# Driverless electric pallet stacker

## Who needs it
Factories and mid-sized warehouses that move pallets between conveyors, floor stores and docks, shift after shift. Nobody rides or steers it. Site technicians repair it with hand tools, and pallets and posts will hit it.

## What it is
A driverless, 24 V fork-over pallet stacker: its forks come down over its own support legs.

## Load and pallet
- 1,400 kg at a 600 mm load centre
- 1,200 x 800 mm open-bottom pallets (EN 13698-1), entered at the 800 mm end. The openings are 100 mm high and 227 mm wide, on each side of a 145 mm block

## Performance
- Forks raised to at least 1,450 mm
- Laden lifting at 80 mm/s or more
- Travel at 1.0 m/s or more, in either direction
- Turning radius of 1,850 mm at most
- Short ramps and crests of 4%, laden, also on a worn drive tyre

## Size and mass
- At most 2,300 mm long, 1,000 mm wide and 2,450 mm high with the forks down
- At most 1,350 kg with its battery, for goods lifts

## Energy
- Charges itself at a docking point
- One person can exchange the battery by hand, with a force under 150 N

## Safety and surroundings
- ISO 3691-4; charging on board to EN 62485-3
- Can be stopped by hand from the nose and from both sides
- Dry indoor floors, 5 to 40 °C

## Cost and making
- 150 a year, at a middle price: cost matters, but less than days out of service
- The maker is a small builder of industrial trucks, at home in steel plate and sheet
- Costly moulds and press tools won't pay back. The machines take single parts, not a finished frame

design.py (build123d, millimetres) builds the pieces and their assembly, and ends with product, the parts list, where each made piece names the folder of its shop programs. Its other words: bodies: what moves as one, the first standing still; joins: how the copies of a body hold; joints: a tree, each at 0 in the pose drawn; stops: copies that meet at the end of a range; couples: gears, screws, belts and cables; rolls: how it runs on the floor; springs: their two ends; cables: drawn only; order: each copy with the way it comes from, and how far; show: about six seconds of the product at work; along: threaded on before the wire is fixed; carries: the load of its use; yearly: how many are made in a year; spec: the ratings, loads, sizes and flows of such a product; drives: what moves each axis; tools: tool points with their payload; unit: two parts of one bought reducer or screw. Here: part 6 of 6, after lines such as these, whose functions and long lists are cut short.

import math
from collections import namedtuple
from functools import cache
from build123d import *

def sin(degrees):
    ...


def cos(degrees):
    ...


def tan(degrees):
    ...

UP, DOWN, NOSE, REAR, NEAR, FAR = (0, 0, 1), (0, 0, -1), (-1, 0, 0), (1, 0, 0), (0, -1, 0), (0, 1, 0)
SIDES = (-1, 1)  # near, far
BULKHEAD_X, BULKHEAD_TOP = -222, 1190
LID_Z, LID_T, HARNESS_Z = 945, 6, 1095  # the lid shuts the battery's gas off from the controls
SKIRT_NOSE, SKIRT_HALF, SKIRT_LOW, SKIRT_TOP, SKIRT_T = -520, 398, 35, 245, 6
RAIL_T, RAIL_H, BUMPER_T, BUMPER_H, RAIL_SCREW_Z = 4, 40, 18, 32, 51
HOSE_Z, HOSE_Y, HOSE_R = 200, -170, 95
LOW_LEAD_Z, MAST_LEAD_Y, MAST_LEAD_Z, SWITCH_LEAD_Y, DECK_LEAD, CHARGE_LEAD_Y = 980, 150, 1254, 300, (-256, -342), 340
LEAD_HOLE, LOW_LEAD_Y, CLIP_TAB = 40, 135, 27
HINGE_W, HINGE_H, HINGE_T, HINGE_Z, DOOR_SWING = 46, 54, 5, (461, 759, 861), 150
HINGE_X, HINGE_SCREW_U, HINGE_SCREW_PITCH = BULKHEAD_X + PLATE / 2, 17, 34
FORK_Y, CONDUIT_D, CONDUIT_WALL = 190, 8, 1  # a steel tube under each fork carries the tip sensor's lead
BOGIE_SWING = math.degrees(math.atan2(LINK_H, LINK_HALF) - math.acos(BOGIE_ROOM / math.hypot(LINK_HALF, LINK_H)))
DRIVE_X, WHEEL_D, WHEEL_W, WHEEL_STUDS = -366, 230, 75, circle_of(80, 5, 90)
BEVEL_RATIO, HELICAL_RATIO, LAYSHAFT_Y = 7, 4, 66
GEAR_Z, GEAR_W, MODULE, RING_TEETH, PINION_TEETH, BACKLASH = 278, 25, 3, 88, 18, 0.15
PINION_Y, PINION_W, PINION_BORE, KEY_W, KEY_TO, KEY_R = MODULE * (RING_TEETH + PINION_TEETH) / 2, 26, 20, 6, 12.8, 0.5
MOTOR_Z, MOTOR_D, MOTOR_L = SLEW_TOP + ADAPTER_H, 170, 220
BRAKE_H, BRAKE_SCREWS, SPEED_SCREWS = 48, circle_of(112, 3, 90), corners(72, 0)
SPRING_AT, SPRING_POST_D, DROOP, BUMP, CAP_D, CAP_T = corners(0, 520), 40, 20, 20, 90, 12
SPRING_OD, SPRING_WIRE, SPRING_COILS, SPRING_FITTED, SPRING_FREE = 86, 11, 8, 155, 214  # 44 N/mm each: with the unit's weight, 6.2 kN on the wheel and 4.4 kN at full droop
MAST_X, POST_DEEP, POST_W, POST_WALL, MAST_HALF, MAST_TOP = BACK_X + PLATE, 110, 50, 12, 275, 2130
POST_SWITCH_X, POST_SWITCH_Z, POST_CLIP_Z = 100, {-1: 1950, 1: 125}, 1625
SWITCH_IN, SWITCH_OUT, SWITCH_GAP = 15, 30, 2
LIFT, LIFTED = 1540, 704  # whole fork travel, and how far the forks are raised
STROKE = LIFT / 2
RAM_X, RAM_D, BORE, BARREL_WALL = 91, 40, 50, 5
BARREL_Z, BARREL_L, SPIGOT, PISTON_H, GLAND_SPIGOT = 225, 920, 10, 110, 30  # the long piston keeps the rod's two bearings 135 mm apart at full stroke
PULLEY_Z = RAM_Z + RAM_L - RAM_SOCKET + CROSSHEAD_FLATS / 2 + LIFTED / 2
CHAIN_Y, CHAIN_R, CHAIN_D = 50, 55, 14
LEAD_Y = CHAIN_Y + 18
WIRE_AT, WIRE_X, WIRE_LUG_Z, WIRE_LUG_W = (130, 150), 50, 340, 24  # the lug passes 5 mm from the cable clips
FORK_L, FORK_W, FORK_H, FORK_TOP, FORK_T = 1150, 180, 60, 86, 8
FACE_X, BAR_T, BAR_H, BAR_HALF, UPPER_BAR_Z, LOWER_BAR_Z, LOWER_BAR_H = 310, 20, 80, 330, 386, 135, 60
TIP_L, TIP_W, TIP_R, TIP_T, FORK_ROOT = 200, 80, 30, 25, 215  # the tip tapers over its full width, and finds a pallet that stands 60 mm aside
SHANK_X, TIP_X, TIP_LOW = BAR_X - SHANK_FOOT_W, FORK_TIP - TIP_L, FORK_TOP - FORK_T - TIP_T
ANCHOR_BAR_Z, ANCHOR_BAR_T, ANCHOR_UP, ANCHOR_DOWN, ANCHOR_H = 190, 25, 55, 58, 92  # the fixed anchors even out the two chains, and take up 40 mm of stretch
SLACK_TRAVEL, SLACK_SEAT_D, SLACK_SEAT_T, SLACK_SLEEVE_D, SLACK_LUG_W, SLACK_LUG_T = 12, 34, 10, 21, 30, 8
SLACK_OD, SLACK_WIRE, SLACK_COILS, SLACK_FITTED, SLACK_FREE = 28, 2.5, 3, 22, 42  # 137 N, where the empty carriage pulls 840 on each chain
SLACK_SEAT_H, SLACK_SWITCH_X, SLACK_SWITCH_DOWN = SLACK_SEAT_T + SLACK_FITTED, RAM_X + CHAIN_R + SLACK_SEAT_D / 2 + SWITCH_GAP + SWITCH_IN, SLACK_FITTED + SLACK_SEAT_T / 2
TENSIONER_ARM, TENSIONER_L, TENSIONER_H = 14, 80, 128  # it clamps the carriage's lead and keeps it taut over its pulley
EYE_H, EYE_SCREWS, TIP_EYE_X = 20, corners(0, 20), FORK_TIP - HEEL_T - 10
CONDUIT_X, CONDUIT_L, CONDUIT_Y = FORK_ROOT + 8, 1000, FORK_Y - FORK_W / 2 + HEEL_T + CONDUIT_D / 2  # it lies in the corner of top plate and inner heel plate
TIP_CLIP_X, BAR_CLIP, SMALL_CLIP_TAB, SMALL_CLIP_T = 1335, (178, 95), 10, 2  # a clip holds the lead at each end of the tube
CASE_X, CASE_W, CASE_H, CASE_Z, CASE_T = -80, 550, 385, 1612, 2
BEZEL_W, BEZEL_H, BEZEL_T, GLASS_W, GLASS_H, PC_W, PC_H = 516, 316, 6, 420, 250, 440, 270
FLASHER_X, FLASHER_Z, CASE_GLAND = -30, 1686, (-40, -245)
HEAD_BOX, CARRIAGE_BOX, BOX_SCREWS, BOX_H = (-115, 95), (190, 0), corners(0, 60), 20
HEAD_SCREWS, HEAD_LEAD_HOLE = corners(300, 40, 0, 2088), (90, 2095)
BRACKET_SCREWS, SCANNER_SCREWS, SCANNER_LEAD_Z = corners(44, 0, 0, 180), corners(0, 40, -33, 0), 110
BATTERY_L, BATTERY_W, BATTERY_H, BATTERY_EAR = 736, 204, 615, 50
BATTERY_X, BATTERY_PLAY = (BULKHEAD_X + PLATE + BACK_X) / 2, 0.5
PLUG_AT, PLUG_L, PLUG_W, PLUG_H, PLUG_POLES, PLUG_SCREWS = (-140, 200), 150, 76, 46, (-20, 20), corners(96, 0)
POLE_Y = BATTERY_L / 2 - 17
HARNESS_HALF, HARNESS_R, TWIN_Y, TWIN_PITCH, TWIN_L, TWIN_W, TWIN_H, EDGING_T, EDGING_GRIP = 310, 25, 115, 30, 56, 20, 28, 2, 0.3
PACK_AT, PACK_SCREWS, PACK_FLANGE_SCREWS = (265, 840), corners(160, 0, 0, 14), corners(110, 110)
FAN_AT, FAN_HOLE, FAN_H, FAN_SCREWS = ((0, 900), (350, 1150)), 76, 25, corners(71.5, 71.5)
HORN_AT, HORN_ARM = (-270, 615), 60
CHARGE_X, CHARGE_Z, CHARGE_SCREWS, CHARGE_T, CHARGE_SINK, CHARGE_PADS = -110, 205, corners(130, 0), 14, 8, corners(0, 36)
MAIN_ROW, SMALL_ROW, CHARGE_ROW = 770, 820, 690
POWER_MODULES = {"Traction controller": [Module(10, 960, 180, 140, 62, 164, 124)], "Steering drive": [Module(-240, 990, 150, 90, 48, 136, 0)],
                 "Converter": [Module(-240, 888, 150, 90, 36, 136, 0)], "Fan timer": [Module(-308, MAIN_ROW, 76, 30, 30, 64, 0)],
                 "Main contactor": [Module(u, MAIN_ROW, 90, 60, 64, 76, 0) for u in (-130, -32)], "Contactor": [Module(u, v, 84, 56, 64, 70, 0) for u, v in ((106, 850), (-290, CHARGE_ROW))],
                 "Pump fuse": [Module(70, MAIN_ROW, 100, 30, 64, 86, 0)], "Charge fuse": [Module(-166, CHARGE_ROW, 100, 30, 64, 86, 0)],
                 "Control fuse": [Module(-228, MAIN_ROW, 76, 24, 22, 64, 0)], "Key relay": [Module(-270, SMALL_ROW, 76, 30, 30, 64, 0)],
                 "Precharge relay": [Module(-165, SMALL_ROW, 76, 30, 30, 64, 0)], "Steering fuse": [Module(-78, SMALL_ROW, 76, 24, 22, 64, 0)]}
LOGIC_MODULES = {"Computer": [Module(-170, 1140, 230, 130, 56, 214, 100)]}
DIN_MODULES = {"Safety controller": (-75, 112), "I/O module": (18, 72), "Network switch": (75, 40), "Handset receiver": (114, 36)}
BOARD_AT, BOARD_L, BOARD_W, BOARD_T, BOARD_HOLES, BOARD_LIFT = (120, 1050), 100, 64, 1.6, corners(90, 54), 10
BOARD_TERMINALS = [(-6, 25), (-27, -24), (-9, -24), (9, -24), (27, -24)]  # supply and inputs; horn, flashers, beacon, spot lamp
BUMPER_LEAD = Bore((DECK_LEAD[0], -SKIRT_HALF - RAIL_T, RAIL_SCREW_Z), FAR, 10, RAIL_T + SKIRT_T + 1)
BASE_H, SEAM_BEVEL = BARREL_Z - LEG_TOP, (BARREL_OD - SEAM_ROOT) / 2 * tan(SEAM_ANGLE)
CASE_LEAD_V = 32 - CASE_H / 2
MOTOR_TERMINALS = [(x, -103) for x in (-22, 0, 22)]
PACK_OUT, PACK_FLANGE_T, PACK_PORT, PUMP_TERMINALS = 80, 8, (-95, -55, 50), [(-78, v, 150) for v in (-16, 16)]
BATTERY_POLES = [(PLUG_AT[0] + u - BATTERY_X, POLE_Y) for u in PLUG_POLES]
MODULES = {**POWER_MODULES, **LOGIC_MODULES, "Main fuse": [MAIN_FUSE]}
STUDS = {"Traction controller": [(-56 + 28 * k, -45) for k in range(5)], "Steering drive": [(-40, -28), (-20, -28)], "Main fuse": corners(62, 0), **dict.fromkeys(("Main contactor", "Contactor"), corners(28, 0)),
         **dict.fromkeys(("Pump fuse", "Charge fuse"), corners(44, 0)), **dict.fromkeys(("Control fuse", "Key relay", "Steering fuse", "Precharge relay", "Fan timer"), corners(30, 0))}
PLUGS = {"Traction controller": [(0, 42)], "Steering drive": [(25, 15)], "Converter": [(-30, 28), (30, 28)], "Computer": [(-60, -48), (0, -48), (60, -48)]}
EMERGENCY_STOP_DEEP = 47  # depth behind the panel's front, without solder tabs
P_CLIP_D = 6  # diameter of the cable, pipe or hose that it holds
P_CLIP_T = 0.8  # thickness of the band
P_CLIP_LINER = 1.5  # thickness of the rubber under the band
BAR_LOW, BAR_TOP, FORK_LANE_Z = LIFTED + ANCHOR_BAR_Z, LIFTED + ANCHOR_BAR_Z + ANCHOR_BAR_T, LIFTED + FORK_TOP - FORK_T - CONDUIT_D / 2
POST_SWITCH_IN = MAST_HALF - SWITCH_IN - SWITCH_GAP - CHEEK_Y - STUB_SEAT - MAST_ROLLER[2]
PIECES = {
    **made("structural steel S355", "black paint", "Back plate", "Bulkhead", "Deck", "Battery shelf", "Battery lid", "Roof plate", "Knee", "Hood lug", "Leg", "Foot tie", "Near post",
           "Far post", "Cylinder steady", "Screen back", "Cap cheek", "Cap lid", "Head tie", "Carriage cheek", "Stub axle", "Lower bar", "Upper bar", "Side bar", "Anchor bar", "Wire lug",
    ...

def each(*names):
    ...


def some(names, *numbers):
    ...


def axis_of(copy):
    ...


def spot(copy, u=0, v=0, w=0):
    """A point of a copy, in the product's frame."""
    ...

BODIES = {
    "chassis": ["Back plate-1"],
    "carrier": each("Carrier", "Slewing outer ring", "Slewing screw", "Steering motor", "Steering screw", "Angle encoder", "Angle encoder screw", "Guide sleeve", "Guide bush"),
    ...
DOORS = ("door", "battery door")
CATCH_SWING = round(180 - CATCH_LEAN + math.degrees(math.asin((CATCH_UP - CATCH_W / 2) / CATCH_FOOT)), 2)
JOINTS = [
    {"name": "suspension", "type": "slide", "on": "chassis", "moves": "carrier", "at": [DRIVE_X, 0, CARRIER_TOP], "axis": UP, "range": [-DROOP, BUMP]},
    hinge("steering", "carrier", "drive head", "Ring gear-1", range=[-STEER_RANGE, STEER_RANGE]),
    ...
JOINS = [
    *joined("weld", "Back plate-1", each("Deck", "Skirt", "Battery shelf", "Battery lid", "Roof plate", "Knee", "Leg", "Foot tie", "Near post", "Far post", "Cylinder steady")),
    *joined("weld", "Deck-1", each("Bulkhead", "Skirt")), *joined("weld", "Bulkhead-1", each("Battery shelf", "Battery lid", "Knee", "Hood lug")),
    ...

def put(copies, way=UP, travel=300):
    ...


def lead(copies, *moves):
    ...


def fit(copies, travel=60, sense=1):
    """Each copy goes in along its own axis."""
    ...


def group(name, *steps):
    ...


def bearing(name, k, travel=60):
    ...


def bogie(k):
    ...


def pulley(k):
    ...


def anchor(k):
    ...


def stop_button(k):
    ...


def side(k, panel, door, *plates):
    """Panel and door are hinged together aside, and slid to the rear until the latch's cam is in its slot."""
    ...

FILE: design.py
ORDER = [step for part in (
    # chassis weldment
    group("bulkhead", put("Bulkhead"), put(some("Battery guide", 1), REAR)), group("shelf", put("Battery shelf"), put("Battery stop, Catch lug")),
    put("Back plate"), put(some("Battery guide", 2), NOSE), put("Deck", NOSE), put(["@shelf"], NOSE), put("Battery lid", NOSE), put(["@bulkhead"], NOSE), put("Knee"), put("Roof plate"), put("Hood lug", NOSE),
    put("Skirt", NOSE, 600), put("Leg", REAR), put("Foot tie"), put("Near post, Far post", REAR), put("Cylinder steady", REAR), put("Screen back", NOSE),
    # wheels
    bogie(1), bogie(2), *[put(some("Castor plate, Castor fork, Castor wheel", k), DOWN, 200) for k in (1, 2)], fit("Castor bolt", 160),
    put("Spring post"), fit("Post bolt", 160),
    *[fit(some(name, 1, 2, 4)) + lead(some(name, 3), (80, 0, 0), (0, 0, 150), (0, -500, 0)) for name in ("Proximity switch", "Switch nut")],
    fit("Plate grommet, Case grommet", 30), fit(some("Grommet", 2), 30), fit("Cable clip"), fit("Lead clip, Lead clip liner"), fit("Clip screw, Lead clip screw"), fit("Fan"), fit("Fan guard"), fit("Fan screw"),
    # drive and steering unit
    group("carrier", put("Carrier"), put("Guide sleeve", DOWN), put("Slewing outer ring, Slewing inner ring", DOWN, 60), fit("Slewing screw"), fit("Guide bush")),
    group("drive", put("Gearbox case, Wheel axle, Layshaft, Input shaft, Axle bearing, Axle seal"), put("Wheel centre, Tyre", NEAR, 150), fit("Wheel nut"), put("Ring gear"), put(["@carrier"]),
          put("Motor adapter"), fit("Stack screw", 120), put("Motor stator, Motor rotor, Motor bearing"), fit("Motor screw", 250), put("Brake body, Brake disc"), fit("Brake screw", 80),
          put("Speed encoder, Speed encoder disc"), fit("Speed encoder screw"), put("Steering motor, Steering shaft"), fit("Steering screw", 260), put("Steering pinion", DOWN), fit("Pinion washer"), fit("Pinion screw"),
          put("Angle encoder, Angle encoder shaft"), fit("Angle encoder screw", 80), put("Feedback pinion", DOWN), fit("Feedback washer"), fit("Feedback screw")),
    put(["@drive"], UP, 1200), put("Floating post", UP, 350), fit("Floating washer"), fit("Floating bolt"), put("Drive spring"), put("Spring cap"), fit("Spring screw", 100),
    # lift cylinder
    group("gland", put("Gland"), put("Guide band", UP, 40), put("Wiper", UP, 30)),
    group("piston", put("Piston"), put("Piston seal", DOWN, 30), put("Guide ring", DOWN, 40), put("O-ring", UP, 30), put("Ram", UP, 50), fit("Piston screw", 130)),
    group("cylinder", put("Barrel"), put("Cylinder base", DOWN, 50), put("Head flange", UP, 50), put(["@piston"], UP, 700), put(["@gland"], UP, 600), fit("Gland screw")),
    put(["@cylinder"], REAR), fit("Foot bolt"), put("Steady cap", REAR), fit("Steady screw"), lead("Port fitting", (-170, 0, 0), (0, 0, 150), (0, -500, 0)),
    put("Wire encoder", REAR), fit("Wire encoder screw", 80), *map(anchor, (1, 2)), put(["@anchor 1"], UP, 100), put(["@anchor 2"], UP, 100), fit(some("Anchor nut", 1, 2)),
    # carriage
    group("carriage", put(some("Carriage cheek", 1)), put("Anchor bar", FAR), put(some("Carriage cheek", 2), FAR), put("Wire lug"), put("Switch lug", DOWN), fit("Stub axle"), put("Lower bar, Upper bar", REAR), put("Heel plate", DOWN, 700),
          put("Fork tip", REAR), put("Fork", REAR, 1300), put("Fork conduit", DOWN), put("Side bar", REAR), fit("Lug shim", 30), put(some("Roller lug", 1, 3), FAR, 80), put(some("Roller lug", 2, 4), NEAR, 80), fit("Lug bolt", 40),
          *[put(some("Side roller stud, Side roller", k), REAR, 60) for k in (1, 2, 3, 4)], fit("Side roller nut", 30),
          *[bearing("Mast roller", k) for k in (1, 2, 3, 4)], fit("Roller circlip"), put(some("Chain anchor", 3, 4), UP, 120), put("Slack spring", DOWN, 100), put("Slack seat", DOWN, 100),
          fit(some("Anchor nut", 3, 4)), fit(some("Anchor lock nut", 3, 4)), fit(some("Proximity switch", 5, 6)), fit(some("Switch nut", 5, 6)), fit("Lead tensioner, Tensioner clamp"),
          fit("Photo eye"), fit("Eye screw"), fit("Small clip"), fit("Small clip screw"),
          fit(some("Junction box", 2)), fit(some("Junction box screw", 3, 4))),
    put(["@carriage"], UP, 1500), pulley(1), pulley(2),
    group("crosshead", put("Crosshead"), put(["@pulley 1"], NEAR, 60), put(["@pulley 2"], FAR, 60), fit("Pulley circlip")),
    put(["@crosshead"], UP, 700), fit("Crosshead washer"), fit("Crosshead screw"), fit("Keeper post"), put("Chain keeper", UP, 120), fit("Keeper screw"),
    group("mast cap", put("Cap lid"), put("Head tie", NOSE), put("Cap cheek")), put(["@mast cap"], UP, 150), fit("Cap screw"),
    # power pack and electrics
    group("power pack", put("Pack manifold"), fit("Pack motor, Pack tank"), fit("Pack screw", 280)), put(["@power pack"], NOSE, 400), fit("Pack bolt", 200),
    group("power plate", put("Power plate"), fit(", ".join(POWER_MODULES)), fit("Power module screw", 90)), lead(["@power plate"], (-10, 0, 0), (0, 0, 60), (-400, 0, 0)), fit("Power plate screw", 100),
    fit("Horn"), fit("Horn screw"), lead("Main fuse", (0, 0, 10), (0, 500, 0)), fit("Fuse screw"), lead("Battery plug", (0, 0, 10), (0, 400, 0)), fit("Plug screw"),
    *[lead(name, (0, 0, 10), (0, 150, 0)) for name in ("Lid seal", "Seal strip")], fit("Seal screw", 30), lead("Twin clamp, Long edging, Short edging", (0, 0, 20), (-200, 0, 0)), fit("Twin clamp screw"),
    group("logic plate", put("Logic plate"), fit(", ".join(LOGIC_MODULES) + ", DIN rail, Board standoff"), fit("Logic module screw, DIN rail screw", 90), fit("Interface board"), fit("Board screw"),
          *[put(name, NEAR, 320) for name in DIN_MODULES]),
    lead(["@logic plate"], (-20, 0, 0), (0, -800, 0)), fit("Logic plate screw"), fit("Charge block, Charge pad"), fit("Charge screw"),
    # screen and head
    group("screen", put("Screen case"), fit("Flasher, Cable gland"), fit("Flasher nut, Gland nut", 20), fit("Touchscreen, Screen glass", 80), fit("Bezel screw"), fit("Bezel nut")), put(["@screen"], NOSE, 150), fit("Case screw", 30),
    lead("Mast guard", (-20, 0, 0), (0, 600, 0)), fit("Guard screw"),
    group("head floor", put("Head floor"), fit("Beacon, Spot lamp, Pilot lamp"), fit("Lamp nut", 100), put("Head standoff"), fit("Standoff screw"), put("Navigation scanner"), fit("Navigation screw", 160),
          fit(["Junction box-1", "Head switch-1"]), fit(some("Junction box screw, Head switch screw", 1, 2))),
    put(["@head floor"], NOSE, 200), fit("Head screw", 220), fit(some("Grommet", 1), 30),
    group("head shell", put("Head shell"), fit("Shell gasket"), fit("Camera"), fit("Radio, Radio aerial"), fit("Shell nut", 30)), put(["@head shell"], UP, 200), put("Roof post", UP, 100), put("Scanner roof", UP, 50), fit("Roof screw", 100),
    # battery, backrest and covers
    *[lead(some("Bed axle, Bed roller", k), (0, 0, 100), (0, 800, 0)) for k in range(1, 7)], fit("Bed screw", 40), put("Battery", FAR, 850),
    lead("Battery catch", (0, 0, 30), (0, 100, 0)), fit("Catch shim"), fit("Catch screw"),
    group("backrest", put("Backrest hoop"), put("Backrest rail", REAR), put("Backrest slat, Backrest strut", REAR)), put(["@backrest"], REAR, 200), fit("Backrest washer"), fit("Backrest bolt"),
    put("Bumper rail", NOSE, 600), fit("Rail screw"), put("Bumper", NOSE, 600), put("Scanner bracket", NOSE), fit("Bracket screw", 80), put("Obstacle scanner", NOSE), fit("Scanner screw", 30),
    side(1, "Side panel", "Door", put("Number plate, Rating plate", NEAR, 30)), side(2, "Side strip", "Battery door"), fit("Side screw"),
    group("desk", put("Desk panel"), fit("Desk display"), stop_button(1), fit("Key switch, Start button, Reset button"), fit("Desk nut")),
    group("hood", put("Hood"), put(some("Hood tab", 1, 2), FAR, 40), put(some("Hood tab", 3, 4), NEAR, 40), put(["@desk"], axis_of("Desk panel-1"), 100), fit("Panel screw"), fit("Panel screw nut")), put(["@hood"], NOSE, 600), fit("Hood screw"),
    group("hatch", put("Hatch"), fit("Status lamp, Remote aerial"), fit("Status lamp nut, Aerial nut")), put(["@hatch"], axis_of("Hatch-1"), 60), fit("Hatch screw", 40),
) for step in part]


# ======== Cables
def cable(d, finish, *way):
    """A cable along straight runs with rounded corners. A body's name in the way holds for the points that follow it."""
    body, stations = "chassis", []
    for item in way:
        if isinstance(item, str):
            body = item
        else:
            stations.append((body, Vector(*item)))
    runs = [b - a for (_, a), (_, b) in zip(stations, stations[1:])]
    marks = [(*stations[0], runs[0])]
    for (body, corner), before, after in zip(stations[1:], runs, runs[1:]):
        room = min(before.length * (0.95 if before is runs[0] else 0.48), after.length * (0.95 if after is runs[-1] else 0.48))
        back = min(room, max(4 * d * tan(before.get_angle(after) / 2), d))
        marks += [(body, corner - before.normalized() * back, before), (body, corner + after.normalized() * back, after)]
    marks.append((*stations[-1], runs[-1]))
    return {"d": d, "finish": finish, "through": [[body, [round(c, 1) for c in point], [round(c, 3) for c in run.normalized()]] for body, point, run in marks]}


def reeved(y, fixed, moving):
    """A chain or lead that rises from the chassis, passes over a pulley and drops to the carriage."""
    over = [["ram", [RAM_X - CHAIN_R * cos(a), y, PULLEY_Z + CHAIN_R * sin(a)], [sin(a), 0, cos(a)]] for a in (0, 45, 90, 135, 180)]
    return {**fixed, "through": [*fixed["through"], *over, *moving["through"]]}


def plug(copy, u=0, v=0, w=0, out=25):
    """The first two points of a lead that leaves a unit along the unit's axis."""
    return [spot(copy, u, v, w), spot(copy, u, v, w + out)]


def socket_of(name, k=0, du=0, out=30):
    u, v = PLUGS[name][k]
    return plug(f"{name}-1", u + du, v, MODULES[name][0].height + 3, out)


def lug(copy, k, du, dv, out=40):
    """A cable lug that lies on a power stud and points along (du, dv)."""
    name = copy.rpartition("-")[0]
    (u, v), w = STUDS[name][k], MODULES[name][0].height + 8.5
    return [spot(copy, u + du * reach, v + dv * reach, w) for reach in (5, out)]


def stud_top(copy, k, out=40):
    name = copy.rpartition("-")[0]
    return plug(copy, *STUDS[name][k], MODULES[name][0].height + 14, out)


def terminal(name, du, side, out=30):
    return plug(f"{name}-1", du, side * 41, 92, out)


def board_terminal(k, out=30):
    return plug("Interface board-1", *BOARD_TERMINALS[k], BOARD_T, out)


def stem(copy, depth, out=18):
    return plug(copy, w=-depth, out=-out)


def box_socket(k, side, v):
    return [spot(f"Junction box-{k}", side * reach, v, BOX_H / 2) for reach in (15, 32)]


def to(points):
    """The same points, for a lead that ends there."""
    return points[::-1]


def notch(y, z):
    """Over the bulkhead, from the battery's side to the nose's."""
    return [(BULKHEAD_X + 40, y, z), (BULKHEAD_X - 40, y, z)]


def coil(copy, reach=60):
    """Into the top side of a contactor."""
    half = MODULES[copy.rpartition("-")[0]][0].width / 2
    return [spot(copy, 0, v, 54) for v in (reach, half)]


def up_the_mast(y, top):
    """From the logic plate through the back plate, and up between the posts."""
    return [(-60, y, MAST_LEAD_Z - 3), (MAST_LANE, y, MAST_LEAD_Z - 3), (MAST_LANE, y, top)]


def to_the_head(lift, aside):
    """Along the top of the screen case, up the front of the far post, and under the mast's cap into the head."""
    lane, y, z = MAST_X - 5, MAST_HALF - POST_W / 2 + aside, HEAD_LEAD_HOLE[1]
    return [(lane, 205, OVER_CASE + lift), (lane, y, OVER_CASE + lift), (lane, y, z + aside), (lane, HEAD_LEAD_HOLE[0] + aside, z + aside), (HEAD_BOX[0], HEAD_BOX[1] + aside, z + aside)]


OVER_CASE = CASE_Z + CASE_H / 2
RED, BLACK, GREY, ORANGE = "red rubber", "black rubber", "grey rubber", "orange rubber"

MAST_LANE, CASE_LEAD_Z = MAST_X + 10, CASE_Z + CASE_LEAD_V + 3
BOX_LEAD_Z, BAR_LEAD_Z = BAR_TOP + BOX_H / 2, BAR_TOP + CONDUIT_D / 2
CONTROLLER, (FIRST_MAIN, SECOND_MAIN), (PUMP, CHARGING), SAFETY = "Traction controller-1", each("Main contactor"), each("Contactor"), "Safety controller"
PLUG_IN, PLUG_OUT = ([spot("Battery plug-1", u, s * PLUG_L / 2, PLUG_H / 2) for u in PLUG_POLES] for s in (1, -1))
PLUG_LEAD_Z, FAN_LANE = PLUG_IN[0][2], MAST_X + 6
TWIN_Z, POWER_LANE, (MINUS_Y, PLUS_Y) = HARNESS_Z + TWIN_H / 2, spot(FIRST_MAIN, w=72.5)[0], (TWIN_Y + s * TWIN_PITCH / 2 for s in SIDES)

# Two BL534 leaf chains, drawn round
CHAINS = [reeved(s * CHAIN_Y, cable(CHAIN_D, "blackened steel", *plug(f"Chain anchor-{k}", w=ANCHOR_H)), cable(CHAIN_D, "blackened steel", f"anchor {k}", *to(plug(f"Chain anchor-{k + 2}", w=ANCHOR_H))))
          for k, s in enumerate(SIDES, 1)]
# DN8 two-braid hose to EN 857 2SC, 350 bar, least bend radius 85 mm. It drops from the pack, turns under the bulkhead and runs in an S to the cylinder.
HOSE_X, HOSE_TURN = BULKHEAD_X - PACK_PORT[2], math.degrees(math.acos(1 + HOSE_Y / (2 * HOSE_R)))
HOSE = {"d": 16, "finish": BLACK, "through": [["chassis", [round(c, 1) for c in point], [round(c, 3) for c in way]] for point, way in (
    (spot("Pack manifold-1", *PACK_PORT), DOWN), ((HOSE_X, HOSE_Y, HOSE_Z + HOSE_R), DOWN), ((HOSE_X + HOSE_R, HOSE_Y, HOSE_Z), REAR),
    ((HOSE_X + HOSE_R * (1 + sin(HOSE_TURN)), HOSE_Y / 2, HOSE_Z), (cos(HOSE_TURN), sin(HOSE_TURN), 0)),
    ((HOSE_X + HOSE_R * (1 + 2 * sin(HOSE_TURN)), 0, HOSE_Z), REAR), (spot("Port fitting-1", w=40), REAR))]}
DRAW_WIRE = cable(1, "steel", spot("Wire encoder-1", 0, 50, WIRE_X - MAST_X), "carriage", spot("Wire lug-1", WIRE_X, WIRE_AT[0] - 4))

# Rails: 24 V battery, 280 Ah -> 320 A plug -> 300 A fuse, 0.33 m from the pole -> two 400 A main contactors in series -> traction controller
#          (78 A, 250 A peak), all in 70 mm2 (355 A). Lifting while driving takes 232 A, and all peaks together 454 A for seconds.
#        After the main contactors: 160 A fuse -> pump contactor -> pump motor (140 A) in 35 mm2; 60 A fuse -> steering drive (50 A peak) in 10 mm2.
#        Precharge, 5 A at most: 30 A fuse -> precharge relay and its 4.7 ohm -> steering drive, and back through the 60 A fuse to the traction
#          controller. Their 20 mF fill in 0.5 s; the main contactors close once both report under 2 V to go, on 200 A at most.
#        Charging contacts (100 A) -> charging contactor -> 125 A fuse -> 300 A fuse -> battery, in 25 mm2. The pads are dead until the truck
#          has docked and the battery's fan turns: it gives 60 m3/h, where EN 62485-3 asks 17.
#        Battery's fan, 0.1 A: 30 A fuse -> fan timer, ahead of the key relay. It runs with the truck and for an hour after, whatever the key does.
#        24 V logic, 14 A: 300 A fuse -> 30 A fuse -> key relay -> converter -> computer, rail modules, board, screen, head.
#          The key, or a flat battery, drops the relay, and once the fan has run out nothing draws current. Both poles are insulated from the chassis.
# Traction controller: three phases. Steering drive: steering motor with its encoder. CAN joins both drives, the safety controller and
#   the I/O module to the computer.
# Safety controller, in: three stop buttons, bumper, obstacle scanner, key, reset, handset receiver, speed, angle and draw-wire encoders, the
#   switches of steering index and battery catch, and the mirror contacts. Out: precharge relay, both main contactors, pump contactor, brake coil,
#   safe torque off of both drives, and the supply of the lowering valve. It hands the speed signal on to the traction controller, picks the
#   scanner's field by speed and lock, and stops the truck if the battery's catch isn't home, if the angle encoder differs from the steering
#   motor's own or from the index, or if it passes 0.3 m/s forks first or with the forks raised (ISO 3691-4).
# I/O module: mast and slack-chain switches, buttons and fan speeds in; lowering valve, charging contactor, fan timer, controls' fan
#   and status lamp out; horn, flashers, beacon and spot lamp through the interface board. A slack chain shuts the lowering valve; one slack
#   chain beside a taut one also bars lifting.
# Network switch: computer, touchscreen, display and the head's switch. Head switch: that uplink, navigation scanner, camera and radio.
# Each lead but the power cables has several cores. Leads to doors, hood and steered motor have a plug and a loop of slack, and the harness
#   is tied every 200 mm; they are drawn taut and without ties
POWER_CABLES = [
    *[cable(16, finish, spot("Battery-1", *pole, BATTERY_H - 5), (end[0], POLE_Y, PLUG_LEAD_Z), end) for finish, pole, end in zip((BLACK, RED), BATTERY_POLES, PLUG_IN)],
    cable(16, RED, PLUG_OUT[1], lug("Main fuse-1", 0, -1, 0)[0]),
    cable(16, RED, *stud_top("Main fuse-1", 1, 60), (-125, PLUS_Y, TWIN_Z), (POWER_LANE, PLUS_Y, TWIN_Z), lug(FIRST_MAIN, 0, 0, 1)[0]),
    cable(16, BLACK, PLUG_OUT[0], (PLUG_OUT[0][0], 48, PLUG_LEAD_Z), (-140, MINUS_Y, TWIN_Z), (POWER_LANE, MINUS_Y, TWIN_Z), (POWER_LANE, MINUS_Y, 965), lug(CONTROLLER, 0, -0.7, 0.7)[0]),
    *[cable(d, RED, lug(a, 1, *way)[0], lug(b, k, -way[0], -way[1])[0]) for d, a, b, k, way in (
        (16, FIRST_MAIN, SECOND_MAIN, 0, (1, 0)), (16, SECOND_MAIN, CONTROLLER, 1, (0, 1)), (11, SECOND_MAIN, "Pump fuse-1", 0, (1, 0)),
        (11, "Pump fuse-1", PUMP, 0, (0, 1)), (9, CHARGING, "Charge fuse-1", 0, (1, 0)), (9, "Charge fuse-1", FIRST_MAIN, 0, (0, 1)),
        (6, "Precharge relay-1", "Steering fuse-1", 0, (1, 0)), (4, "Fan timer-1", "Control fuse-1", 0, (1, 0)))],
    cable(11, RED, lug(PUMP, 1, 0, 1)[0], (-318, -120, 1020), spot("Pack motor-1", *PUMP_TERMINALS[0])),
    cable(11, BLACK, spot("Pack motor-1", *PUMP_TERMINALS[1]), (-286, -140, 1020), (-350, -90, 950), (-375, -20, 940), *to(stud_top(CONTROLLER, 0, 65))),
    cable(6, RED, *stud_top(SECOND_MAIN, 1, 30), *to(stud_top("Steering fuse-1", 1, 72))), cable(6, RED, *stud_top("Steering fuse-1", 0, 75), *to(stud_top("Steering drive-1", 1, 49))),
    cable(6, BLACK, *lug(CONTROLLER, 0, 0, 1, 28), (-325, 90, 945), (-325, 250, 930), *to(stud_top("Steering drive-1", 0, 30))),
    cable(4, RED, *stud_top(FIRST_MAIN, 0, 20), *to(stud_top("Control fuse-1", 1, 62))), cable(4, RED, *stud_top("Control fuse-1", 0, 28), *to(stud_top("Key relay-1", 0, 20))),
    cable(4, RED, lug("Control fuse-1", 0, 0.8, 0.6)[0], lug("Precharge relay-1", 0, -0.8, -0.6)[0]),
    cable(4, BLACK, *stud_top("Fan timer-1", 0, 20), *to(lug("Steering drive-1", 0, -0.7, -0.7, 45))),
    cable(4, RED, *stud_top("Key relay-1", 1, 36), *to(socket_of("Converter", 1, 6, 42))), cable(4, BLACK, *lug("Steering drive-1", 0, 0, -1, 22), *to(socket_of("Converter", 1, -8))),
    *[cable(9, finish, spot("Charge block-1", u), (CHARGE_X + u, y, CHARGE_Z), (x, y, CHARGE_Z), *rest)
      for finish, u, x, y, rest in ((RED, -5, -272, CHARGE_LEAD_Y + 5, [(-272, 345, 560), (-301, 345, CHARGE_ROW), lug(CHARGING, 0, -1, 0)[0]]),
                                    (BLACK, 5, -285, CHARGE_LEAD_Y - 8, [(-285, 332, 540), (-330, 300, 660), (-340, 120, 830), *to(lug(CONTROLLER, 0, 0, -1, 45))]))],
    # the phases come down over the steering axis
    *[cable(9, ORANGE, *stud_top(CONTROLLER, k + 2, 130 + 12 * k), (DRIVE_X - 60 + 14 * k, -12 - 12 * k, 790), "drive head", (DRIVE_X + u, -45, 715), *to(plug("Motor stator-1", u, v, MOTOR_L - 4, 70)))
      for k, (u, v) in enumerate(MOTOR_TERMINALS)],
]
DRIVE_LEADS = [
    *[cable(5, finish, *terminal(SAFETY, du, -1, 40), *notch(y, 1105), (-340, y, 1060), (x, y, 800), "drive head", *to(end))
      for finish, du, y, x, end in ((BLACK, -50, -28, DRIVE_X - 40, plug("Brake body-1", -35, 35, BRAKE_H, 70)), (GREY, -44, -35, DRIVE_X - 15, plug("Speed encoder-1", w=34, out=50)))],
    cable(5, GREY, *terminal(SAFETY, -32, -1, 40), *notch(-49, 1105), (-335, -100, 1060), (DRIVE_X, -PINION_Y, 960), "carrier", *to(plug("Angle encoder-1", w=64, out=150))),
    cable(9, ORANGE, *socket_of("Steering drive", 0, -8, 85), (DRIVE_X, PINION_Y, 850), "carrier", *to(plug("Steering motor-1", w=250, out=120))),
    cable(5, GREY, *terminal(SAFETY, -38, -1, 40), *notch(-42, 1105), (-325, -20, 1050), *to(socket_of("Traction controller", 0, 10, 30))),
    cable(5, GREY, *terminal(SAFETY, -50, 1, 40), (-150, 170, 1160), *notch(178, 1108), (-318, 190, 1070), *to(socket_of("Steering drive", 0, 11, 35))),
    cable(5, GREY, *socket_of("Traction controller", 0, -8, 25), (-322, 20, 1040), (-322, 200, 1040), *to(socket_of("Steering drive", 0, 5, 35))),
    cable(5, GREY, *socket_of("Computer", 1, -8, 45), *notch(168, 1102), (-328, 200, 1080), *to(socket_of("Steering drive", 0, -1, 50))),
]
LOGIC_LEADS = [
    cable(7, BLACK, *socket_of("Converter", 0, 0, 80), (-350, 275, 1060), *to(notch(280, 1105)), *to(socket_of("Computer", 0, -8, 50))),
    cable(7, BLACK, *socket_of("Computer", 0, 7, 28), (-98, 170, 1060), (-98, 0, 1060), (-120, -30, 1075), *to(terminal(SAFETY, -26, -1, 24))),
    cable(6, GREY, *socket_of("Computer", 2, 7, 35), (-105, 60, 1222), (-140, -160, 1222), *to(terminal("Network switch", -10, 1, 45))),
    *[cable(5, GREY, *terminal(a, du, side, 20), *to(terminal(b, dv, side, 20))) for a, du, b, dv, side in ((SAFETY, 48, "I/O module", -28, 1), ("I/O module", 30, "Network switch", -10, -1))],
    cable(5, GREY, *terminal("Handset receiver", 0, -1, 85), *to(terminal(SAFETY, 48, -1, 85))),
    cable(6, GREY, *terminal("I/O module", -30, -1, 22), (-112, -125, 1080), *to(board_terminal(0, 45))),
    *[cable(4, GREY, *terminal(SAFETY, du, -1, 62), *notch(y, 1104), (-284, y, 1060), (-284, y, 868), *coil(copy))
      for du, y, copy in ((-20, 80, FIRST_MAIN), (-14, 68, SECOND_MAIN))],
    cable(4, GREY, *terminal(SAFETY, -2, -1, 70), *notch(74, 1104), (-275, 74, 1060), (-275, 74, 885), (-250, 150, 875), spot("Precharge relay-1", 15, 15, 20)),
    cable(4, GREY, *terminal(SAFETY, 30, -1, 45), *notch(-106, 1104), (-284, -106, 1060), *coil(PUMP)),
    cable(4, GREY, *terminal("I/O module", -24, -1, 100), (-196, 60, 1130), (-196, 170, 1130), (-196, 295, 1106), (-245, 295, 1106), (-245, 348, 1060), (-245, 348, 740), *coil(CHARGING, 46)),
    cable(5, GREY, *terminal("I/O module", -18, -1, 50), *notch(-175, 1108), (-380, -180, 1040), (-440, -PACK_AT[0], 930), *to(plug("Pack manifold-1", w=PACK_OUT + 110, out=28))),
    # the timer is started by the I/O module, feeds the battery's fan and hands its speed back
    cable(4, GREY, *terminal("I/O module", 24, -1, 40), (-172, -120, 1056), (-180, 240, 1056), (-182, 262, 1114), (-256, 262, 1114), (-256, 336, 1075), (-256, 336, 810), spot("Fan timer-1", -16, 15, 22)),
    cable(4, BLACK, spot("Fan timer-1", -20, 15, 15), (-250, 330, 810), (-250, 330, 1080), (-250, 255, 1108), (-186, 255, 1108), (-180, 232, 1049), (-172, -110, 1049), (-165, -LOW_LEAD_Y - 8, LOW_LEAD_Z),
          (FAN_LANE, -LOW_LEAD_Y - 8, LOW_LEAD_Z), (FAN_LANE, -LOW_LEAD_Y - 8, FAN_AT[0][1]), spot("Fan-1", -40, 0, FAN_LANE - MAST_X)),
    cable(4, BLACK, *terminal("I/O module", 12, -1, 30), (-104, -60, 1012), (-70, 200, 1012), (-60, SWITCH_LEAD_Y + 7, LOW_LEAD_Z + 7), (MAST_LANE, SWITCH_LEAD_Y + 7, LOW_LEAD_Z + 7),
          (MAST_LANE, FAN_AT[1][0], 1070), spot("Fan-2", 0, -40, MAST_LANE - MAST_X)),
    cable(4, BLACK, *board_terminal(1, 180), (-200, 250, 1040), (-200, 290, 1101), (-238, 290, 1101), (-238, 355, 1060), (-238, 355, HORN_AT[1] - HORN_ARM), spot("Horn-1", -45, 0, 26)),
    cable(4, GREY, *plug("Proximity switch-3", w=SWITCH_OUT, out=18), (-163, -148, 182), (-240, -148, 182), (-240, -156, 640), (-240, -156, 1105), (-150, -165, 1105), *to(terminal(SAFETY, 15, -1, 40))),
    cable(4, GREY, *plug("Proximity switch-4", w=SWITCH_OUT, out=18), (MAST_LANE, SWITCH_LEAD_Y + 8, 420), (MAST_LANE, SWITCH_LEAD_Y + 8, LOW_LEAD_Z - 6), (-60, SWITCH_LEAD_Y + 8, LOW_LEAD_Z - 6),
          (-82, 200, 1004), (-92, 0, 1004), (-116, -70, 1040), *to(terminal(SAFETY, 8, -1, 26))),
    cable(4, GREY, (SKIRT_NOSE - 7, 0, SCANNER_LEAD_Z), (SKIRT_NOSE + 10, 0, SCANNER_LEAD_Z), (SKIRT_NOSE + 12, -60, SCANNER_LEAD_Z), (-470, -230, 125), (DECK_LEAD[0] - 5, DECK_LEAD[1], 125),
          (DECK_LEAD[0] - 5, DECK_LEAD[1], 1112), (-245, -290, 1112), (-182, -290, 1112), (-165, -120, 1135), *to(terminal(SAFETY, 36, -1, 55))),
    cable(4, BLACK, BUMPER_LEAD.at, (*DECK_LEAD, RAIL_SCREW_Z), (*DECK_LEAD, 1105), (-240, -280, 1105), (-182, -280, 1105), (-155, -125, 1125), *to(terminal(SAFETY, 42, -1, 45))),
]
PANEL_LEADS = [
    cable(5, GREY, *stem("Stop button contacts-1", EMERGENCY_STOP_DEEP, 18), (-175, -125, 1135), *to(terminal(SAFETY, -14, 1, 50))),
    cable(4, GREY, *stem("Key switch-1", 36, 20), *to(terminal(SAFETY, -6, 1, 40))),
    cable(4, GREY, *plug("Key switch-1", -6, 0, -36, -25), (-240, 0, 1120), (-240, 40, 1070), (-240, 158, 1070), (-245, 158, 839), (-250, 212, 839), (-250, 225, SMALL_ROW), spot("Key relay-1", 23, 0, 20)),
    cable(4, GREY, *stem("Start button-1", 36, 14), *to(notch(-140, 1104)), *to(terminal("I/O module", -6, -1, 62))),
    cable(4, GREY, *stem("Reset button-1", 36), (-300, -128, 1085), *to(notch(-128, 1110)), *to(terminal(SAFETY, 22, -1, 70))),
    cable(6, GREY, *plug("Desk display-1", -40, 20, -22, -20), (BULKHEAD_X + 40, 0, 1165), (-160, -100, 1165), *to(terminal("Network switch", -2, 1, 60))),
    cable(5, GREY, *stem("Stop button contacts-2", EMERGENCY_STOP_DEEP, 25), (-175, -300, 1020), (-175, -100, 1030), *to(terminal(SAFETY, 8, 1, 80))),
    cable(3, GREY, *stem("Door button-1", 22, 30), (-188, -310, 1000), (-188, -140, 1010), *to(terminal("I/O module", 6, -1, 95))),
    # the battery door's leads cross at its hinges
    *[cable(d, GREY, "battery door", *start, (-150, y, z), (HINGE_X + 30, y + 15, z), "chassis", (HINGE_X + 30, 300, z), (HINGE_X + 30, -60, z), *to(end))
      for d, start, y, z, end in ((5, stem("Stop button contacts-3", EMERGENCY_STOP_DEEP, 15), 365, 1035, terminal(SAFETY, 1, 1, 88)), (3, stem("Door button-2", 22, 12), 367, 1025, terminal("I/O module", 0, -1, 88)))],
    cable(4, GREY, *stem("Status lamp-1", 30, 16), (-115, -110, 1235), *to(terminal("I/O module", -12, 1, 28))), cable(3, BLACK, *stem("Remote aerial-1", 14, 30), (-120, -250, 1235), *to(terminal("Handset receiver", 0, 1, 28))),
]
MAST_LEADS = [
    cable(7, BLACK, *terminal("Network switch", 4, 1, 35), (-120, -MAST_LEAD_Y - 8, MAST_LEAD_Z), *up_the_mast(-MAST_LEAD_Y - 8, CASE_LEAD_Z)[1:], (-45, -MAST_LEAD_Y - 8, CASE_LEAD_Z),
          spot("Touchscreen-1", MAST_LEAD_Y + 8, -PC_H / 2, -35)),
    cable(7, BLACK, *terminal("Network switch", 12, 1, 70), (-155, -120, 1250), *up_the_mast(MAST_LEAD_Y, OVER_CASE + 16), *to_the_head(16, 0)[:-1], (-80, HEAD_LEAD_HOLE[0], HEAD_LEAD_HOLE[1]),
          *to(plug("Head switch-1", 0, 26, BOX_H, 30))),
    cable(5, BLACK, *board_terminal(3, 130), (-145, 10, 1060), (-145, 20, 1240), *up_the_mast(MAST_LEAD_Y - 8, OVER_CASE + 23), *to_the_head(23, -8), spot("Junction box-1", 0, -8, BOX_H)),
    cable(4, BLACK, *board_terminal(4, 140), (-155, 0, 1065), (-155, 10, 1232), (-60, MAST_LEAD_Y - 5, MAST_LEAD_Z - 11), (MAST_LANE, MAST_LEAD_Y - 5, MAST_LEAD_Z - 11), (MAST_LANE, MAST_LEAD_Y - 15, 1290),
          (MAST_LANE, MAST_LEAD_Y - 15, OVER_CASE + 9), *to_the_head(9, 8), spot("Junction box-1", 0, 8, BOX_H)),
    cable(4, BLACK, *board_terminal(2, 120), (-138, 20, 1050), (-138, 30, 1235), *up_the_mast(MAST_LEAD_Y + 8, CASE_LEAD_Z), (-10, MAST_LEAD_Y + 8, CASE_LEAD_Z), (-10, 230, 1600), *to(stem("Flasher-2", 12, 22))),
    cable(4, BLACK, *stem("Flasher-2", 12, 14), (-10, 210, FLASHER_Z + 20), (-10, -210, FLASHER_Z + 20), *to(stem("Flasher-1", 12, 22))),
    # the lead of the upper mast switch loops outside from the screen case to a clip on the post
    cable(6, BLACK, *terminal("I/O module", -4, 1, 45), (-138, -MAST_LEAD_Y + 1, MAST_LEAD_Z), *up_the_mast(-MAST_LEAD_Y + 1, CASE_LEAD_Z), (-20, -MAST_LEAD_Y + 1, CASE_LEAD_Z), (*CASE_GLAND, CASE_LEAD_Z + 5), (*CASE_GLAND, 1355), (20, -315, 1365),
          (75, -325, 1480), *[spot("Lead clip-1", 0, v, P_CLIP_D / 2 + P_CLIP_LINER + P_CLIP_T) for v in (-45, 240)], (POST_SWITCH_X, POST_SWITCH_IN - MAST_HALF - SWITCH_OUT - 24, 1910), *to(plug("Proximity switch-1", w=SWITCH_OUT, out=24))),
    cable(4, BLACK, *plug("Proximity switch-2", w=SWITCH_OUT, out=18), (MAST_LANE + 20, SWITCH_LEAD_Y + 10, 165), (MAST_LANE, SWITCH_LEAD_Y, 225), (MAST_LANE, SWITCH_LEAD_Y, LOW_LEAD_Z), (-60, SWITCH_LEAD_Y, LOW_LEAD_Z),
          (-75, 200, 1020), (-110, -60, 1020), *to(terminal("I/O module", -12, -1, 36))),
    cable(5, GREY, spot("Wire encoder-1", -34, 22, 20), spot("Wire encoder-1", -56, 22, 20), (MAST_LANE, 85, 300), (MAST_LANE, LOW_LEAD_Y, 600), (MAST_LANE, LOW_LEAD_Y, LOW_LEAD_Z), (-60, LOW_LEAD_Y, LOW_LEAD_Z),
          (-85, 20, 1040), *to(terminal(SAFETY, -8, -1, 32))),
]
HEAD_LEADS = [
    cable(3, BLACK, *box_socket(1, -1, 18), (-160, 125, 2075), *to(stem("Spot lamp-1", 12))), cable(3, BLACK, *box_socket(1, -1, 6), (-160, 95, 2085), *to(stem("Pilot lamp-1", 16, 26))),
    cable(3, BLACK, *box_socket(1, 1, -6), (-72, -40, 2060), (-72, -140, 2060), (-140, -130, 2075), *to(stem("Beacon-1", 12))),
    cable(5, BLACK, *plug("Head switch-1", 0, 9, BOX_H, 20), (-110, 0, 2085), spot("Navigation scanner-1", 47, 0, 40)),
    cable(3, BLACK, *plug("Head switch-1", 0, -9, BOX_H, 35), (-225, -70, 2105), (-240, -45, 2112), (-240, 0, 2112), spot("Camera-1", 0, 6, -8)),
    cable(5, BLACK, *plug("Head switch-1", 0, -26, BOX_H, 29), *to(stem("Radio-1", 12, 25))),
]
FORK_LEADS = [
    reeved(-LEAD_Y, cable(6, GREY, *terminal("I/O module", 18, -1, 52), (-140, -LOW_LEAD_Y, LOW_LEAD_Z), (MAST_LANE, -LOW_LEAD_Y, LOW_LEAD_Z), (MAST_LANE, -LOW_LEAD_Y, 1060),
                          *[spot("Lead clip-2", 0, v, P_CLIP_D / 2 + P_CLIP_LINER + P_CLIP_T) for v in (20, -10)]),
           cable(6, GREY, "carriage", *[spot("Tensioner clamp-1", 0, TENSIONER_ARM, w) for w in (TENSIONER_H + 20, 70)], (CARRIAGE_BOX[0] + 10, -LEAD_Y, BAR_TOP + 60), (CARRIAGE_BOX[0] + 10, -40, BAR_TOP + 110),
                 *to(plug("Junction box-2", w=BOX_H, out=80)))),
    cable(4, GREY, "carriage", *box_socket(2, 1, 0)[:1], (250, 0, BOX_LEAD_Z), (250, 0, LIFTED + LOWER_BAR_Z - EYE_H / 2), spot("Photo eye-3", -7.5, 0, EYE_H / 2)),
    *[cable(4, GREY, "carriage", *plug(f"Proximity switch-{k}", w=SWITCH_OUT, out=22), (SLACK_SWITCH_X + SWITCH_OUT + 22, s * 18, BOX_LEAD_Z), box_socket(2, 1, s * 18)[0]) for k, s in enumerate(SIDES, 5)],
    # each tip sensor's lead goes from its clip on the anchor bar down into the fork's conduit, and on through a clip under the tip
    *[cable(4, GREY, "carriage", box_socket(2, -1, s * 18)[0], (SHANK_X - 28, s * 18, BOX_LEAD_Z), (BAR_CLIP[0], s * 70, BAR_LEAD_Z), (BAR_CLIP[0], s * CONDUIT_Y, BAR_LEAD_Z),
            (FORK_ROOT - 12, s * CONDUIT_Y, BAR_LEAD_Z), (FORK_ROOT - 12, s * CONDUIT_Y, FORK_LANE_Z), (CONDUIT_X + CONDUIT_L + 15, s * CONDUIT_Y, FORK_LANE_Z),
            *[(TIP_CLIP_X + run, s * FORK_Y, FORK_LANE_Z) for run in (-25, 25)], spot(f"Photo eye-{k}", -7.5, 0, EYE_H / 2)) for k, s in enumerate(SIDES, 1)],
]
CABLES = [*CHAINS, HOSE, DRAW_WIRE, *POWER_CABLES, *DRIVE_LEADS, *LOGIC_LEADS, *PANEL_LEADS, *MAST_LEADS, *HEAD_LEADS, *FORK_LEADS]

product = {
    "name": "Driverless electric pallet stacker",
    "yearly": 150,
    "pieces": PIECES,
    "bodies": BODIES,
    "joins": JOINS,
    "joints": JOINTS,
    # The chains are set so that the piston stops just before the carriage meets the cap; both are drawn to meet at once
    "stops": [{"joint": "ram", "at": -LIFTED / 2, "between": ["Piston-1", "Cylinder base-1"]}, {"joint": "ram", "at": STROKE - LIFTED / 2, "between": ["Piston-1", "Gland-1"]},
              {"joint": "lift", "at": -LIFTED, "between": ["Carriage cheek-1", "Leg-1"]}, {"joint": "lift", "at": LIFT - LIFTED, "between": ["Carriage cheek-1", "Cap lid-1"]},
              *[{"joint": f"slack {k}", "at": end, "between": [copy, "Anchor bar-1"]} for k in (1, 2) for end, copy in ((0, f"Slack seat-{k}"), (-SLACK_TRAVEL, f"Chain anchor-{k + 2}"))],
              {"joint": "suspension", "at": -DROOP, "between": ["Guide sleeve-1", "Deck-1"]}, {"joint": "suspension", "at": BUMP, "between": ["Guide sleeve-1", "Spring cap-1"]},
              *[stop for k, door, sheet in zip((1, 2), DOORS, each("Door", "Battery door"))
                for stop in ({"joint": door, "at": 0, "between": [sheet, "Back plate-1"]}, {"joint": door, "at": DOOR_SWING, "between": some("Hinge leaf, Hinge", 3 * k)})],
              {"joint": "battery", "at": -BATTERY_PLAY, "between": ["Battery-1", "Battery stop-1"]},
              *[{"joint": "battery catch", "at": angle, "between": ["Battery catch-1", stop]} for angle, stop in ((0, "Back plate-1"), (CATCH_SWING, "Battery shelf-1"))],
              *[{"joint": f"bogie {k}", "at": s * round(BOGIE_SWING, 2), "between": [f"Link plate-{2 * k}", f"Leg-{k}"]} for k in (1, 2) for s in SIDES]],
    "couples": [{"follows": "lift", "drive": "ram", "ratio": 2, "cable": True},
                {"follows": "layshaft", "drive": "traction", "ratio": -BEVEL_RATIO, "between": ["Layshaft-1", "Wheel axle-1"], "unit": True},
                {"follows": "rotor", "drive": "layshaft", "ratio": -HELICAL_RATIO, "between": ["Input shaft-1", "Layshaft-1"], "unit": True},
                {"follows": "steering pinion", "drive": "steering", "ratio": -RING_TEETH / PINION_TEETH, "between": ["Steering pinion-1", "Ring gear-1"]},
                {"follows": "feedback pinion", "drive": "steering", "ratio": -RING_TEETH / PINION_TEETH, "between": ["Feedback pinion-1", "Ring gear-1"]}],
    "springs": [*[{"copy": copy, "from": ["carrier", spot(copy)], "to": ["chassis", spot(copy, w=SPRING_FITTED)]} for copy in each("Drive spring")],
                *[{"copy": copy, "from": [f"anchor {k}", spot(copy)], "to": ["carriage", spot(copy, w=SLACK_FITTED)]} for k, copy in enumerate(each("Slack spring"), 1)]],
    "rolls": {"along": [1, 0, 0], "driven_by": "traction",
              "wheels": [["traction", "Tyre-1"], *[[f"castor wheel {k}", f"Castor wheel-{k}"] for k in (1, 2)], *[[f"load roller {k}", f"Load roller-{k}"] for k in (1, 2, 3, 4)]]},
    # Traction: 5.1 N m x 28 x 0.94, 1.2 m/s. Steering: 1.27 N m x 40 x 88/18 x 0.85. Ram: 6 l/min on 50 mm, at the pack's 180 bar and
    # at 190 on the relief valve; lifting the rated load takes 171 bar with friction and speeding up. The pump drives it by oil, and its
    # brake is the pack's check valve
    "drives": [{"joint": "traction", "by": ["Motor stator-1", "Motor rotor-1"], "rated": 135, "peak": 300, "speed": 600, "brake": True},
               {"joint": "steering", "by": ["Steering motor-1", "Steering shaft-1"], "rated": 210, "peak": 420, "speed": 60},
               {"joint": "ram", "by": ["Barrel-1", "Piston-1"], "rated": 35300, "peak": 37300, "speed": 50, "brake": True}],
    "tools": [{"on": "Fork-1", "at": [FACE_X + 600, 0, LIFTED + FORK_TOP], "payload_kg": 1400}],
    "carries": [{"on": each("Fork"), "newtons": 13730}],
    "cables": CABLES,
    "order": ORDER,
    "show": [{"move": {"ram": -LIFTED / 2}, "seconds": 1.2}, {"move": {"traction": 300}, "seconds": 1.2}, {"move": {"ram": STROKE - LIFTED / 2}, "seconds": 2}, {"light": True, "seconds": 0.3},
             {"move": {"ram": 0, "traction": 0}, "seconds": 1.4}, {"move": {"steering": 70}, "seconds": 0.6}, {"move": {"steering": -70}, "seconds": 0.9}, {"move": {"steering": 0}, "seconds": 0.5}],
    "spec": {"grams": 1200000, "size": [2043, 874, 2198], "volts": 24, "loads": [{"in": "Barrel-1", "bar": 190}],
             "work": [{"drive": "ram", "by": "fluid", "out": "lift", "travel": LIFT, "newtons": 13730, "rated": 35300}],
             "flows": [{"of": "oil", "bar": 190, "in": spot("Port fitting-1", w=35), "out": spot("Cylinder base-1", w=BASE_H + SPIGOT + 20), "bore": 8}]},
}
